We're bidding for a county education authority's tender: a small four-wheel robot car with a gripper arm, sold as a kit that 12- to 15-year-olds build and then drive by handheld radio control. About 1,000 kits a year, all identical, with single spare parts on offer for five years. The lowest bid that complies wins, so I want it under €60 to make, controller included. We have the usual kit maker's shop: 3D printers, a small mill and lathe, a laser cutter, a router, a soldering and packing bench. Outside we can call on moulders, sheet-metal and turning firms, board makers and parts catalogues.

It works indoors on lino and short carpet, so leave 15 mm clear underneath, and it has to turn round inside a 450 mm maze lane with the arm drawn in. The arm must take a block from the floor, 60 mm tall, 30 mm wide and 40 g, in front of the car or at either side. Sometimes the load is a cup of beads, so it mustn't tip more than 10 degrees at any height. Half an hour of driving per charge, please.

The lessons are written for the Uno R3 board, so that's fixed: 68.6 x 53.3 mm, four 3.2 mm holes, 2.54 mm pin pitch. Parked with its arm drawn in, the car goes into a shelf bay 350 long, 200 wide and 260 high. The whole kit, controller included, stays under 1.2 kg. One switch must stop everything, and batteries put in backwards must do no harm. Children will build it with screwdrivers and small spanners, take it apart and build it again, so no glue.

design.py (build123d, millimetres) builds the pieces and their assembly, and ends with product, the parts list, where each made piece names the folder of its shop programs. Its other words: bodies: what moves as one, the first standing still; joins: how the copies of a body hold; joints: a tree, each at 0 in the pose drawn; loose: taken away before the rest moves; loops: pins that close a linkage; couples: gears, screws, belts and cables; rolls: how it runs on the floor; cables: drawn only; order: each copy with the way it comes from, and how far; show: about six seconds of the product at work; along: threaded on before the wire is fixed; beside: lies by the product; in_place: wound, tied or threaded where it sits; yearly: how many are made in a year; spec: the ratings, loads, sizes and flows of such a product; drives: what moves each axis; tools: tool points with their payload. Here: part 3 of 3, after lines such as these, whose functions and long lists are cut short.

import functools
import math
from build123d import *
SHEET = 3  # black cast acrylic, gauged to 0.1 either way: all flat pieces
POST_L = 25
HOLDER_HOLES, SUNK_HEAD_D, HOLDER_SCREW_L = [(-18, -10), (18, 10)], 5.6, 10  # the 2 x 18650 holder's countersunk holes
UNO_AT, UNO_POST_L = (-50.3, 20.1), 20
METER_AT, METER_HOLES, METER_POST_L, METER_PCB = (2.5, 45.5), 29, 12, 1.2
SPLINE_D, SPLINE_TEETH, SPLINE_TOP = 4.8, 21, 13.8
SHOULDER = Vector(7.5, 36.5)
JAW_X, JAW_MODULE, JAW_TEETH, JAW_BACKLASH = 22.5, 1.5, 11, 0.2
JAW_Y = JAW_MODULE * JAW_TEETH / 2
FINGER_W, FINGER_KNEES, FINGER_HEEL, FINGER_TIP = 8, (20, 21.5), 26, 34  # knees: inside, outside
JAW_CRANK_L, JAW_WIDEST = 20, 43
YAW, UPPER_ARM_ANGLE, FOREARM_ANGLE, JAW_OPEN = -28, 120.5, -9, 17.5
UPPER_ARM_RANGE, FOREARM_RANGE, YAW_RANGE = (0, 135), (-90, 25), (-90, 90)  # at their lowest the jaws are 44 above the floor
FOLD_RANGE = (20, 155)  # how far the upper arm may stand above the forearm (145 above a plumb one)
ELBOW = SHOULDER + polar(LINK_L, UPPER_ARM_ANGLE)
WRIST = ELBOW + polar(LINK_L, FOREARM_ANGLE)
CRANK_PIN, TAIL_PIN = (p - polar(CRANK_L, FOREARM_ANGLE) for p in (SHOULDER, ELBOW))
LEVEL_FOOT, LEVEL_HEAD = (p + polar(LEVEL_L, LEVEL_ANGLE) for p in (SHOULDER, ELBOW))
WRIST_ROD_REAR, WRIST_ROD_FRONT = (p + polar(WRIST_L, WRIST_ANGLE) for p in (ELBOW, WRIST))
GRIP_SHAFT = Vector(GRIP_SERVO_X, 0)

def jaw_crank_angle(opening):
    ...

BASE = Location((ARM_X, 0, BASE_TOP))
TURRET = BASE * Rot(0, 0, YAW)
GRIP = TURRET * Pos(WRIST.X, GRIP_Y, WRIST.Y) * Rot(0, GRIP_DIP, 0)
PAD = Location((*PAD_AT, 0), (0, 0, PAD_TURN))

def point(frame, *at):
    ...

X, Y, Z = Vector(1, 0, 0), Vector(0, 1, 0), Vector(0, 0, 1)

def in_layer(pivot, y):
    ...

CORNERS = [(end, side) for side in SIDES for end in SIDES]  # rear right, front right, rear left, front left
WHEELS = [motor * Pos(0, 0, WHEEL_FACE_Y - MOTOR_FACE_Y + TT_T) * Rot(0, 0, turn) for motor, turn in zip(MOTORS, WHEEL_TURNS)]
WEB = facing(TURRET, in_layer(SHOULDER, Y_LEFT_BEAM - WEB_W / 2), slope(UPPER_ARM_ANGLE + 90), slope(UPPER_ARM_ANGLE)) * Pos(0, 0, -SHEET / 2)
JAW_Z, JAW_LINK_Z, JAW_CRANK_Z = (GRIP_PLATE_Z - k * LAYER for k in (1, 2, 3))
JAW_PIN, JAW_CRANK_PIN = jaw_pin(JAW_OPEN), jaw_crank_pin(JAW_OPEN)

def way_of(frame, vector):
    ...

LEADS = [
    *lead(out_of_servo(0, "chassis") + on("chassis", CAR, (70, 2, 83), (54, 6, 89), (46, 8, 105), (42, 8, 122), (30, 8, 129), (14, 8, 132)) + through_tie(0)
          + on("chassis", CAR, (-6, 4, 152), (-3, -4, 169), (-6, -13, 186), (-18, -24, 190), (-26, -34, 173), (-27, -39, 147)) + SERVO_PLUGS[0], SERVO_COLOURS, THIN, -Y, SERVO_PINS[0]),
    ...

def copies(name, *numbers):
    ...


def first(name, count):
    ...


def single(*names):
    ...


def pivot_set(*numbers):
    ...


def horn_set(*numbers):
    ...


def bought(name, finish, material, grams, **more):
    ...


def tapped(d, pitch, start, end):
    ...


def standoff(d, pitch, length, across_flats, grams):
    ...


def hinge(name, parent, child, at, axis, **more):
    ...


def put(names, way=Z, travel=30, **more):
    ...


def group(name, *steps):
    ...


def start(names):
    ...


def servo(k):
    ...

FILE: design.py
def pin_together(k, head):
    return [put(f"Pivot screw-{k}", head, 13), put(f"Pivot nut-{k}", -head, 6)]


def bolt_horn(horn, side, *numbers):
    return [put(horn, side, 10), put(copies("Horn screw", *numbers), -side, 10), put(copies("Horn nut", *numbers), side, 5)]


def bolt_frame(k, nut_side, head):
    """A nut is held in its slot while its screw is driven."""
    return [put(f"Frame nut-{k}", nut_side, 10), put(f"Frame screw-{k}", head, 12)]


def clamp_servo(k, side):
    pair = (2 * k - 1, 2 * k)
    return [put(servo(k), side), put(copies("Collar screw", *pair), -side, 15), put(copies("Ear spacer", *pair), side, 25), put(f"Servo collar-{k}", side), put(copies("Collar nut", *pair), side, 20)]


def arm_point(at):
    return point(TURRET, *in_layer(at, 0))


LEFT, AHEAD, GRIP_UP = way_of(TURRET, Y), way_of(TURRET, X), way_of(GRIP, Z)
WEB_FACE = way_of(WEB, Z)
FLAT_PIECES = ["Lower deck", "Upper deck", "Motor mount", "Base plate", "Servo collar", "Turret floor", "Cross plate", "Side plate", "Inner support", "Right beam", "Left beam",
               "Arm web", "Elbow crank", "Rod", "Elbow plate", "Right forearm", "Left forearm", "Right lug", "Left lug", "Gripper floor", "Front clamp", "Rear clamp",
               "Right jaw", "Left jaw", "Jaw link", "Jaw crank", "Rod spacer", "Wrist spacer"]
FASTENERS = {"ISO7045 M3x30": ["Motor screw"], "ISO7045 M3x18": ["Jaw screw"], "ISO7045 M3x14": ["Elbow screw", "Collar screw", "Gripper screw"],
             "ISO7045 M3x12": ["Pivot screw", "Adapter screw", "Right wrist screw"], "ISO7045 M3x8": ["Deck screw", "Post screw", "Frame screw", "Left wrist screw"], "ISO7045 M3x6": ["Meter screw"],
             "ISO7045 M2.5x8": ["Controller screw"], "ISO7045 M2x8": ["Horn screw"], "ISO7045 M2x5": ["Centre screw", "Port screw"],
             "ISO4032 M3": ["Frame nut", "Holder nut"], "ISO4035 M3": ["Wrist nut"], "ISO10511 M2": ["Horn nut", "Port nut"], "ISO10511 M3": ["Motor nut", "Deck nut", "Pivot nut", "Collar nut", "Gripper nut"]}
TT_MOTOR = "TT gear motor 1:48, 3-6 V, 200 rpm, 1 A stalled, double shaft"
SERVO = "hobby servo MG90S, metal gears, 4.8-6 V, 0.18 N m, 0.7 A stalled"
CONTROLLER = "controller board Uno R3, ATmega328P, 7-12 V"
CELL_HOLDER = "battery holder 2 x 18650, 77 x 41 x 20, leads, 7.4 V"
VOLTMETER = "voltmeter module, 0.36 inch, two wires, 2.5-30 V"
RECEIVER = "PS2 radio receiver 2.4 GHz, 3.3 V"
GAMEPAD = "PS2 radio gamepad 2.4 GHz with its own cells"
SWITCH = "latching push switch 8 x 8, angled, 30 V 0.1 A"
WHEEL = "wheel 66 x 26 for TT gear motors, five spokes, with its rubber tyre"
PAD_COPIES = single("Gamepad bottom", "Gamepad top", "Gamepad board", "Gamepad keys", "Gamepad arrows") + first("Gamepad stick", 2)
WHEEL_NAMES = ["rear right wheel", "front right wheel", "rear left wheel", "front left wheel"]
BLACK, WHITE = "black plastic", "#f1eee4 plastic"
SHUT, WIDE = (jaw_crank_angle(opening) - jaw_crank_angle(JAW_OPEN) for opening in (0, JAW_WIDEST))
PAYLOAD_KG, RUN = 0.04, 150

product = {
    "name": "Four-wheel robot car with gripper arm",
    "yearly": 1000,
    "pieces": {
        **{name: {"folder": name.lower().replace(" ", "_"), "material": "acrylic", "finish": "#141416 plastic"} for name in FLAT_PIECES},
        "Shield": {"folder": "shield", "material": "FR4", "finish": "#2f9e6e plastic"},
        "Receiver adapter": {"folder": "receiver_adapter", "material": "FR4", "finish": "#1fa463 plastic"},
        **{name: {"bought": size} for size, names in FASTENERS.items() for name in names},
        # The holder's nylon screws take plain nuts, finger tight: a lock nut would twist them off
        "Holder screw": bought("countersunk screw ISO 7046 M3 x 10, nylon", BLACK, "pa66", 0.08, threads=[{**tapped(3, 0.5, -1.3, -HOLDER_SCREW_L), "male": True}]),
        "Ear screw": bought("slotted pan head screw ISO 1580 M3 x 14", "zinc steel", "steel", 1.06, threads=[{**tapped(3, 0.5, 0, -14), "male": True}]),
        "Wrist washer": bought("small washer ISO 7092 M3, 3.2 x 6 x 0.5", "zinc steel", "steel", 0.08),
        "Jaw washer": bought("flat washer M3, 3.2 x 8 x 0.5", "zinc steel", "steel", 0.17),
        "Standoff": standoff(3, 0.5, POST_L, 5.5, 4.8),
        "Meter post": standoff(3, 0.5, METER_POST_L, 5.5, 2),
        "Controller post": standoff(2.5, 0.45, UNO_POST_L, 5, 3),
        "Spacer": bought("round spacer for M3, outside 6, 3 long, nylon", WHITE, "pa6", 0.07),
        "Ear spacer": bought("round spacer for M3, outside 6, 2 long, nylon", BLACK, "pa6", 0.05),
        "Right wrist sleeve": bought("spacer sleeve for M3, outside 4, 10 long, brass", "brass", "brass", 0.43),
        "Left wrist sleeve": bought("spacer sleeve for M3, outside 4, 6.5 long, brass", "brass", "brass", 0.28),
        "Jaw sleeve": bought("spacer sleeve for M3, outside 6, 3.3 long, brass", "brass", "brass", 0.58),
        "Wheel hub": bought(WHEEL, "#f4cf1c plastic", "abs", 11.5),
        "Tyre": bought(WHEEL, "black rubber", "rubber", 20.5),
        "Gearbox": bought(TT_MOTOR, "#f0c818 plastic", "abs", 11),
        "Drive motor": bought(TT_MOTOR, "zinc steel", "zinc steel", 17),
        "Motor strap": bought(TT_MOTOR, "clear", "pc", 0.4),
        "Motor shaft": bought(TT_MOTOR, WHITE, "nylon", 1),
        "Servo case": bought(SERVO, "#453b40 plastic", "pc", 12.3),
        "Servo screws": bought(SERVO, "zinc steel", "steel", 0.4),
        "Servo output": bought(SERVO, "brass", "brass", 0.7, threads=[tapped(2, 0.4, SPLINE_TOP, SPLINE_TOP - 5)]),
        "Horn": bought("horn for 21-tooth micro spline, single arm", BLACK, "pom", 0.3),
        "Cross horn": bought("horn for 21-tooth micro spline, four arms", BLACK, "pom", 0.6),
        "Cell": bought("lithium-ion cell 18650, protected, button top, 3.7 V 2200 mAh", "#3585f0 plastic", "steel, in a PVC sleeve", 45),
        "Cell holder": bought(CELL_HOLDER, BLACK, "abs", 13),
        "Cell contacts": bought(CELL_HOLDER, "nickel", "spring steel, nickel plated", 1.5, flexible=True),
        "Controller board": bought(CONTROLLER, "#123f7a paint", "FR4", 12),
        "Controller sockets": bought(CONTROLLER, BLACK, "pbt", 8),
        "Controller USB": bought(CONTROLLER, "nickel", "steel", 5),
        "Stacking header": bought("pin header set 10, 8, 8 and 6 ways, 2.54 mm pitch, double bar", BLACK, "pbt and brass", 2.8),
        "Motor socket": bought("JST XH board socket, 2 ways, 3 A", WHITE, "pa66", 0.3),
        "Motor plug": bought("JST XH plug, 2 ways, 3 A", WHITE, "pa66", 0.2),
        "Power socket": bought("JST VH board socket, 2 ways, 10 A", WHITE, "pa66", 0.7),
        "Power plug": bought("JST VH plug, 2 ways, 10 A", WHITE, "pa66", 0.5),
        "Servo header": bought("pin header 1x3, 2.54 mm pitch, 3 A", BLACK, "pbt and brass", 0.2),
        "Servo plug": bought("crimp plug 1x3, 2.54 mm pitch, 3 A", BLACK, "pbt", 0.4),
        "Radio header": bought("Hirose DF11 board socket, 2x3 ways, keyed, 2 mm pitch, 2 A", BLACK, "pbt and brass", 0.4),
        "Radio plug": bought("Hirose DF11 plug, 2x3 ways, keyed, 2 mm pitch, 2 A", BLACK, "pa66", 0.4),
        "Power switch": bought(SWITCH, "#d5d3cc plastic", "pa66", 1),
        "Switch knob": bought(SWITCH, "#55565a plastic", "pom", 0.1),
        "Terminal block": bought("screw terminal block, 2 ways, 3.5 mm pitch, 10 A", "#5cc27a plastic", "pa66", 1.1),
        "Cable tie": bought("releasable cable tie 2.5 x 100, nylon", WHITE, "pa66", 0.3, flexible=True),
        "Meter board": bought(VOLTMETER, "#2f8e5e paint", "FR4", 1.5),
        "Meter display": bought(VOLTMETER, "#dcdcd6 plastic", "epoxy", 2.5),
        "Meter face": bought(VOLTMETER, "#4a4a4e plastic", "epoxy", 0.1),
        "Receiver port": bought("PlayStation controller socket, 9 ways, upright", "#2c2d30 plastic", "abs", 5),
        "Receiver": bought(RECEIVER, "#38393c plastic", "abs", 13),
        "Receiver lamps": bought(RECEIVER, "#9a9a9a plastic", "pc", 0.1),
        "Gamepad top": bought(GAMEPAD, "#26272a plastic", "abs", 30),
        "Gamepad bottom": bought(GAMEPAD, "#26272a plastic", "abs", 55),
        "Gamepad board": bought(GAMEPAD, "#2f8e5e paint", "FR4", 24),
        "Gamepad keys": bought(GAMEPAD, "#303134 plastic", "abs", 6),
        "Gamepad arrows": bought(GAMEPAD, "#464a56 plastic", "abs", 2),
        "Gamepad stick": bought(GAMEPAD, "#434345 plastic", "abs", 2.5),
    },

    # A pivot's screw and lock nut are free in both its links, and are listed with one of them
    "bodies": {
        "chassis": ["Lower deck-1"],
        **{name: [f"Motor shaft-{k}", f"Wheel hub-{k}", f"Tyre-{k}"] for k, name in enumerate(WHEEL_NAMES, 1)},
        "turret": [*single("Turret floor", "Servo output", "Cross horn", "Centre screw", "Inner support"), *horn_set(1, 2, 3, 4), *first("Cross plate", 2), *first("Side plate", 2),
                   *first("Frame screw", 4), *first("Frame nut", 4), *copies("Servo case", 2, 3), *copies("Servo screws", 2, 3), *copies("Servo collar", 2, 3),
                   *[copy for name in ("Collar screw", "Ear spacer", "Collar nut") for copy in copies(name, 3, 4, 5, 6)], *pivot_set(5)],
        "upper arm": [*single("Right beam", "Left beam", "Arm web", "Horn"), "Servo output-2", "Centre screw-2", *horn_set(5), *copies("Frame screw", 5, 6), *copies("Frame nut", 5, 6), *pivot_set(1)],
        "crank": ["Elbow crank-1", "Horn-2", "Servo output-3", "Centre screw-3", *horn_set(6)],
        "drive rod": ["Rod-1", *pivot_set(2, 3)],
        "forearm": ["Left forearm-1", *pivot_set(4)],
        "levelling rod": ["Rod-2", *pivot_set(6)],
        "elbow plate": ["Elbow plate-1"],
        "wrist rod": ["Rod-3", *pivot_set(7)],
        "right forearm": ["Right forearm-1", "Elbow screw-1", "Pivot nut-10"],
        "gripper": [*single("Gripper floor", "Front clamp", "Rear clamp", "Right lug", "Left lug"), "Servo case-4", "Servo screws-4", *copies("Ear spacer", 7, 8, 9, 10), *first("Gripper nut", 4),
                    *single("Ear screw", "Rod spacer", "Wrist spacer", "Right wrist sleeve", "Wrist washer", "Right wrist screw", "Left wrist sleeve", "Left wrist screw"), "Pivot nut-11",
                    *[copy for name in ("Wrist nut", "Jaw screw", "Jaw washer", "Jaw sleeve", "Gripper screw") for copy in first(name, 2)]],
        "jaw crank": ["Jaw crank-1", "Horn-3", "Servo output-4", "Centre screw-4", *horn_set(7), *pivot_set(8)],
        "jaw link": ["Jaw link-1", *pivot_set(9)],
        "right jaw": ["Right jaw-1"],
        "left jaw": ["Left jaw-1"],
        "gamepad": PAD_COPIES,
    },
    "joins": [
        *[[f"Wheel hub-{k}", f"Motor shaft-{k}", "press"] for k in range(1, 5)],
        *[[cell, "Cell holder-1", "rests"] for cell in first("Cell", 2)],  # each is also gripped end to end by its contact spring
        ["Controller USB-1", "Controller board-1", "solder"],
        *[[part, "Shield-1", "solder"] for part in first("Motor socket", 4) + first("Servo header", 4) + single("Stacking header", "Power socket", "Radio header", "Power switch", "Terminal block")],
        *[[part, "Receiver adapter-1", "solder"] for part in ("Radio header-2", "Receiver port-1")],
        # Plugs are held by their sprung contacts and pull off by hand
        ["Stacking header-1", "Controller sockets-1", "press"],
        ["Receiver-1", "Receiver port-1", "press"],
        ["Power plug-1", "Power socket-1", "press"],
        *[[f"{kind} plug-{k}", f"{kind} {mate}-{k}", "press"] for kind, mate, count in (("Motor", "socket", 4), ("Servo", "header", 4), ("Radio", "header", 2)) for k in range(1, count + 1)],
    ],
    "joints": [
        *[hinge(name, "chassis", name, wheel.position, Y) for name, wheel in zip(WHEEL_NAMES, WHEELS)],
        hinge("turret", "chassis", "turret", BASE.position, Z, range=[end - YAW for end in YAW_RANGE]),
        # Each range is given alone; the controller also keeps the two within FOLD_RANGE, beyond which the links meet
        hinge("shoulder", "turret", "upper arm", arm_point(SHOULDER), -LEFT, range=[end - UPPER_ARM_ANGLE for end in UPPER_ARM_RANGE],
              after={"elbow": UPPER_ARM_RANGE[1] - FOLD_RANGE[1] - FOREARM_ANGLE}),
        hinge("elbow", "turret", "crank", arm_point(SHOULDER), -LEFT, range=[end - FOREARM_ANGLE for end in FOREARM_RANGE],
              after={"shoulder": FOREARM_RANGE[1] + FOLD_RANGE[0] - UPPER_ARM_ANGLE}),
        hinge("crank pin", "crank", "drive rod", arm_point(CRANK_PIN), -LEFT),
        hinge("left elbow pivot", "upper arm", "forearm", arm_point(ELBOW), -LEFT),
        hinge("right elbow pivot", "upper arm", "right forearm", arm_point(ELBOW), -LEFT),
        hinge("elbow plate pivot", "right forearm", "elbow plate", arm_point(ELBOW), -LEFT),
        hinge("levelling pivot", "turret", "levelling rod", arm_point(LEVEL_FOOT), -LEFT),
        hinge("wrist rod pivot", "elbow plate", "wrist rod", arm_point(WRIST_ROD_REAR), -LEFT),
        hinge("wrist", "forearm", "gripper", arm_point(WRIST), -LEFT),
        hinge("grip", "gripper", "jaw crank", point(GRIP, *GRIP_SHAFT), GRIP_UP, range=[WIDE, SHUT]),
        hinge("jaw link pivot", "jaw crank", "jaw link", point(GRIP, *JAW_CRANK_PIN), GRIP_UP),
        hinge("right jaw", "gripper", "right jaw", point(GRIP, JAW_X, -JAW_Y, JAW_Z), GRIP_UP),
        hinge("left jaw", "gripper", "left jaw", point(GRIP, JAW_X, JAW_Y, JAW_Z), GRIP_UP),
        {"name": "gamepad", "type": "slide", "on": "chassis", "moves": "gamepad", "at": list(PAD.position), "axis": list(X), "range": [0, RUN], "loose": True},
    ],
    "loops": [
        *[{"between": pair, "at": list(arm_point(at)), "axis": list(LEFT)} for pair, at in ((["drive rod", "forearm"], TAIL_PIN), (["levelling rod", "elbow plate"], LEVEL_HEAD),
                                                                                        (["wrist rod", "gripper"], WRIST_ROD_FRONT), (["right forearm", "gripper"], WRIST))],
        {"between": ["jaw link", "right jaw"], "at": list(point(GRIP, *JAW_PIN)), "axis": list(GRIP_UP)},
    ],
    "couples": [{"follows": "left jaw", "drive": "right jaw", "ratio": -1, "between": ["Left jaw-1", "Right jaw-1"]}],
    "rolls": {"along": list(X), "wheels": [[name, f"Tyre-{k}"] for k, name in enumerate(WHEEL_NAMES, 1)]},
    # Peaks are the makers' stall torques, at 6 V and 4.8 V. Rated torques and the payload are estimates.
    "drives": [
        *[{"joint": name, "by": [f"Gearbox-{k}", f"Motor shaft-{k}"], "rated": 0.02, "peak": 0.078, "speed": 1200, "brake": False} for k, name in enumerate(WHEEL_NAMES, 1)],
        *[{"joint": name, "by": servo(k)[:2], "rated": 0.09, "peak": 0.18, "speed": 600, "brake": False} for k, name in enumerate(("turret", "shoulder", "elbow", "grip"), 1)],
    ],
    "tools": [{"on": "Gripper floor-1", "at": list(point(GRIP, JAW_X + FINGER_HEEL, 0, JAW_Z + SHEET / 2)), "payload_kg": PAYLOAD_KG}],  # between the serrations' heels, with which open jaws grip
    "beside": PAD_COPIES,
    # Rails. Battery: two protected 18650 cells, 7.4 V, 1.7 A running and 5.5 A at the peak, by the red and black pair to the VH plug, the resettable fuse (holds 3 A)
    #   and two P-channel MOSFETs back to back, which block reversed cells and cut all drives. The push switch, the stop, works their gates. The cells are charged outside the robot.
    #   5 V from the shield's TPS565208, for the servos (2.8 A stalled) and to hold the drivers' sleep pins high. 3.3 V from its AMS1117. The controller's VIN is fed through a diode, so its jack and USB feed nothing else.
    # Wheel motors: two DRV8833 double MOSFET bridges on the battery rail, one a side (D7, D6 and D5, D4); a red and black pair and an XH plug each. A bridge bears 1.5 A,
    #   and the program's pulses hold the motors to 6 V. A motor draws 0.3 A running, 0.55 A in a skid turn and 1 A stalled.
    #   The shield's copper cools a chip at about 45 K/W: 32 K above the room with both its motors stalled (0.72 W).
    # Servos (0.7 A stalled, potentiometer inside): 5 V and D2 (turret), D3 (gripper), D8 (shoulder), D9 (elbow); a brown, red and orange lead each.
    # Receiver: 3.3 V and D10 to D13, by the six black wires and two keyed DF11 plugs. Voltmeter: the switched battery rail, from the terminal block.
    # Red goes to pin 1 of the battery's, the voltmeter's and each motor's socket, and to the same tag of every motor: the shield turns one side round. The radio's wires run pin to like pin.
    "cables": LEADS,
    "order": [
        start("Lower deck-1"),
        put(first("Motor mount", 8), Z, 35),
        *[put([f"{part}-{k}" for part in ("Gearbox", "Drive motor", "Motor strap", "Motor shaft")], -Z, 30) for k in range(1, 5)],
        put(copies("Motor screw", 1, 2, 3, 4), -Y, 35), put(copies("Motor screw", 5, 6, 7, 8), Y, 35),
        put(copies("Motor nut", 1, 2, 3, 4), Y, 6), put(copies("Motor nut", 5, 6, 7, 8), -Y, 6),
        put(first("Standoff", 6)), put(first("Deck screw", 6), -Z, 12),
        group("adapter", start("Receiver adapter-1"), put(["Receiver port-1", "Radio header-2"], Z, 10), put("Port screw-1", Z, 25), put("Port nut-1", -Z, 5)),
        group("upper deck", start("Upper deck-1"),
              put(copies("Standoff", 7, 8, 9, 10) + first("Meter post", 2) + first("Controller post", 4)),
              put(first("Post screw", 6) + first("Controller screw", 4), -Z, 12),
              put(single("Cell holder", "Cell contacts")), put(first("Holder screw", 2)),
              put(first("Spacer", 2)), put("@adapter"), put(first("Adapter screw", 2)), put(first("Holder nut", 2) + first("Deck nut", 2), -Z, 8)),
        put("@upper deck"), put(copies("Deck screw", *range(7, 13)), Z, 12),
        group("arm base", start("Base plate-1"), *clamp_servo(1, -Z)),
        put("@arm base"), put(copies("Post screw", 7, 8, 9, 10), Z, 12),
        group("floor", start("Turret floor-1"), *bolt_horn("Cross horn-1", -Z, 1, 2, 3, 4)),
        put("@floor"), put("Inner support-1", Z, 10), put("Centre screw-1", Z, 35), put("Cross plate-2", AHEAD, 10), put("Cross plate-1", -AHEAD, 10),
        group("right beam", start("Right beam-1"), *bolt_horn("Horn-1", LEFT, 5), put("Arm web-1", LEFT, 10), *bolt_frame(5, WEB_FACE, -LEFT)),
        group("right side", start("Side plate-1"), *clamp_servo(2, -LEFT), put("@right beam", LEFT, 10), put("Centre screw-2", LEFT, 10), put("Rod-2", LEFT, 2), *pin_together(5, -LEFT)),
        put("@right side", -LEFT), *bolt_frame(2, AHEAD, -LEFT), *bolt_frame(1, -AHEAD, -LEFT),
        put("Left beam-1", LEFT, 10), *bolt_frame(6, WEB_FACE, LEFT), *pin_together(1, LEFT),
        group("crank", start("Elbow crank-1"), *bolt_horn("Horn-2", -LEFT, 6), put("Rod-1", -LEFT, 10), *pin_together(2, -LEFT)),
        group("left side", start("Side plate-2"), *clamp_servo(3, LEFT), put("@crank", -LEFT, 10), put("Centre screw-3", -LEFT, 10)),
        put("@left side", LEFT), *bolt_frame(4, AHEAD, LEFT), *bolt_frame(3, -AHEAD, LEFT),
        put("Left forearm-1"), *pin_together(4, LEFT), *pin_together(3, LEFT),
        put("Elbow plate-1"), *pin_together(6, -LEFT),
        put("Right forearm-1", -LEFT), put("Elbow screw-1", -LEFT, 18), put("Pivot nut-10", LEFT, 6),
        group("right lug", start("Right lug-1"), put("Ear screw-1", LEFT, 15), put("Rod spacer-1", -LEFT, 12), put("Rod-3", -LEFT, 10), put("Pivot nut-11", -LEFT, 6)),
        group("front clamp", start(servo(4)), put("Front clamp-1", GRIP_UP), put("Left lug-1", LEFT, 10), put("@right lug", -LEFT, 10)),
        group("jaw drive", start("Jaw crank-1"), *bolt_horn("Horn-3", -GRIP_UP, 7), put("Jaw link-1", GRIP_UP, 10), *pin_together(8, -GRIP_UP)),
        group("gripper", start("Gripper floor-1"), put("Right jaw-1", -GRIP_UP, 10), put("Left jaw-1", -GRIP_UP, 10), put(first("Jaw sleeve", 2), -GRIP_UP, 10), put(first("Jaw washer", 2), -GRIP_UP, 10),
              put(first("Jaw screw", 2) + first("Gripper screw", 2), -GRIP_UP, 20),
              put(copies("Ear spacer", 7, 8, 9, 10), GRIP_UP, 12), put("@front clamp", GRIP_UP), put("Rear clamp-1", GRIP_UP), put(first("Gripper nut", 4), GRIP_UP, 10), put(first("Wrist nut", 2), GRIP_UP),
              put("@jaw drive", -GRIP_UP, 10), put("Centre screw-4", -GRIP_UP, 10), *pin_together(9, -GRIP_UP)),
        put("@gripper", AHEAD, 50), put("Left wrist sleeve-1", LEFT, 12), put("Left wrist screw-1", LEFT, 12),
        put("Wrist spacer-1", GRIP_UP, 25), *[put(name, -LEFT, 14) for name in single("Right wrist sleeve", "Wrist washer", "Right wrist screw")], *pin_together(7, -LEFT),
        put(single("Controller board", "Controller sockets", "Controller USB")), put(copies("Controller screw", 5, 6, 7, 8), Z, 20),
        group("shield", start("Shield-1"), put("Stacking header-1", -Z, 10), put(first("Motor socket", 4) + first("Servo header", 4) + single("Power socket", "Radio header", "Terminal block"), Z, 10),
              put(single("Power switch", "Switch knob"), Z, 10)),
        put("@shield", Z, 15),
        put(single("Meter board", "Meter display", "Meter face")), put(first("Meter screw", 2), Z, 15),
        put(first("Motor plug", 4) + first("Servo plug", 4) + first("Radio plug", 2) + ["Power plug-1"], Z, 12),
        put(single("Receiver", "Receiver lamps"), Z, 12),
        {"put": ["Cable tie-1"], "in_place": "tied"},
        *[put([f"Wheel hub-{k}", f"Tyre-{k}"], Y * side) for k, (_, side) in enumerate(CORNERS, 1)],
        put(first("Cell", 2)),
        put(PAD_COPIES, way_of(PAD, -Y), 60),
    ],
    "show": [
        {"move": {"roll": -RUN, "gamepad": RUN}, "seconds": 1.2},
        {"move": {"turret": -YAW, "grip": WIDE}, "seconds": 0.7},
        {"move": {"shoulder": -118, "elbow": -76}, "seconds": 1.3},
        {"move": {"grip": SHUT}, "seconds": 0.4},
        {"move": {"shoulder": -25, "elbow": 25}, "seconds": 1.1},
        {"move": {"turret": 100}, "seconds": 0.8},
        {"move": {"shoulder": -118, "elbow": -76}, "seconds": 1.1},
        {"move": {"grip": WIDE}, "seconds": 0.3},
        {"move": {"turret": 0, "shoulder": 0, "elbow": 0, "grip": 0, "roll": 0, "gamepad": 0}, "seconds": 1.4},
    ],
    "spec": {"grams": 950, "volts": 7.4, "run_hours": 0.5},
}
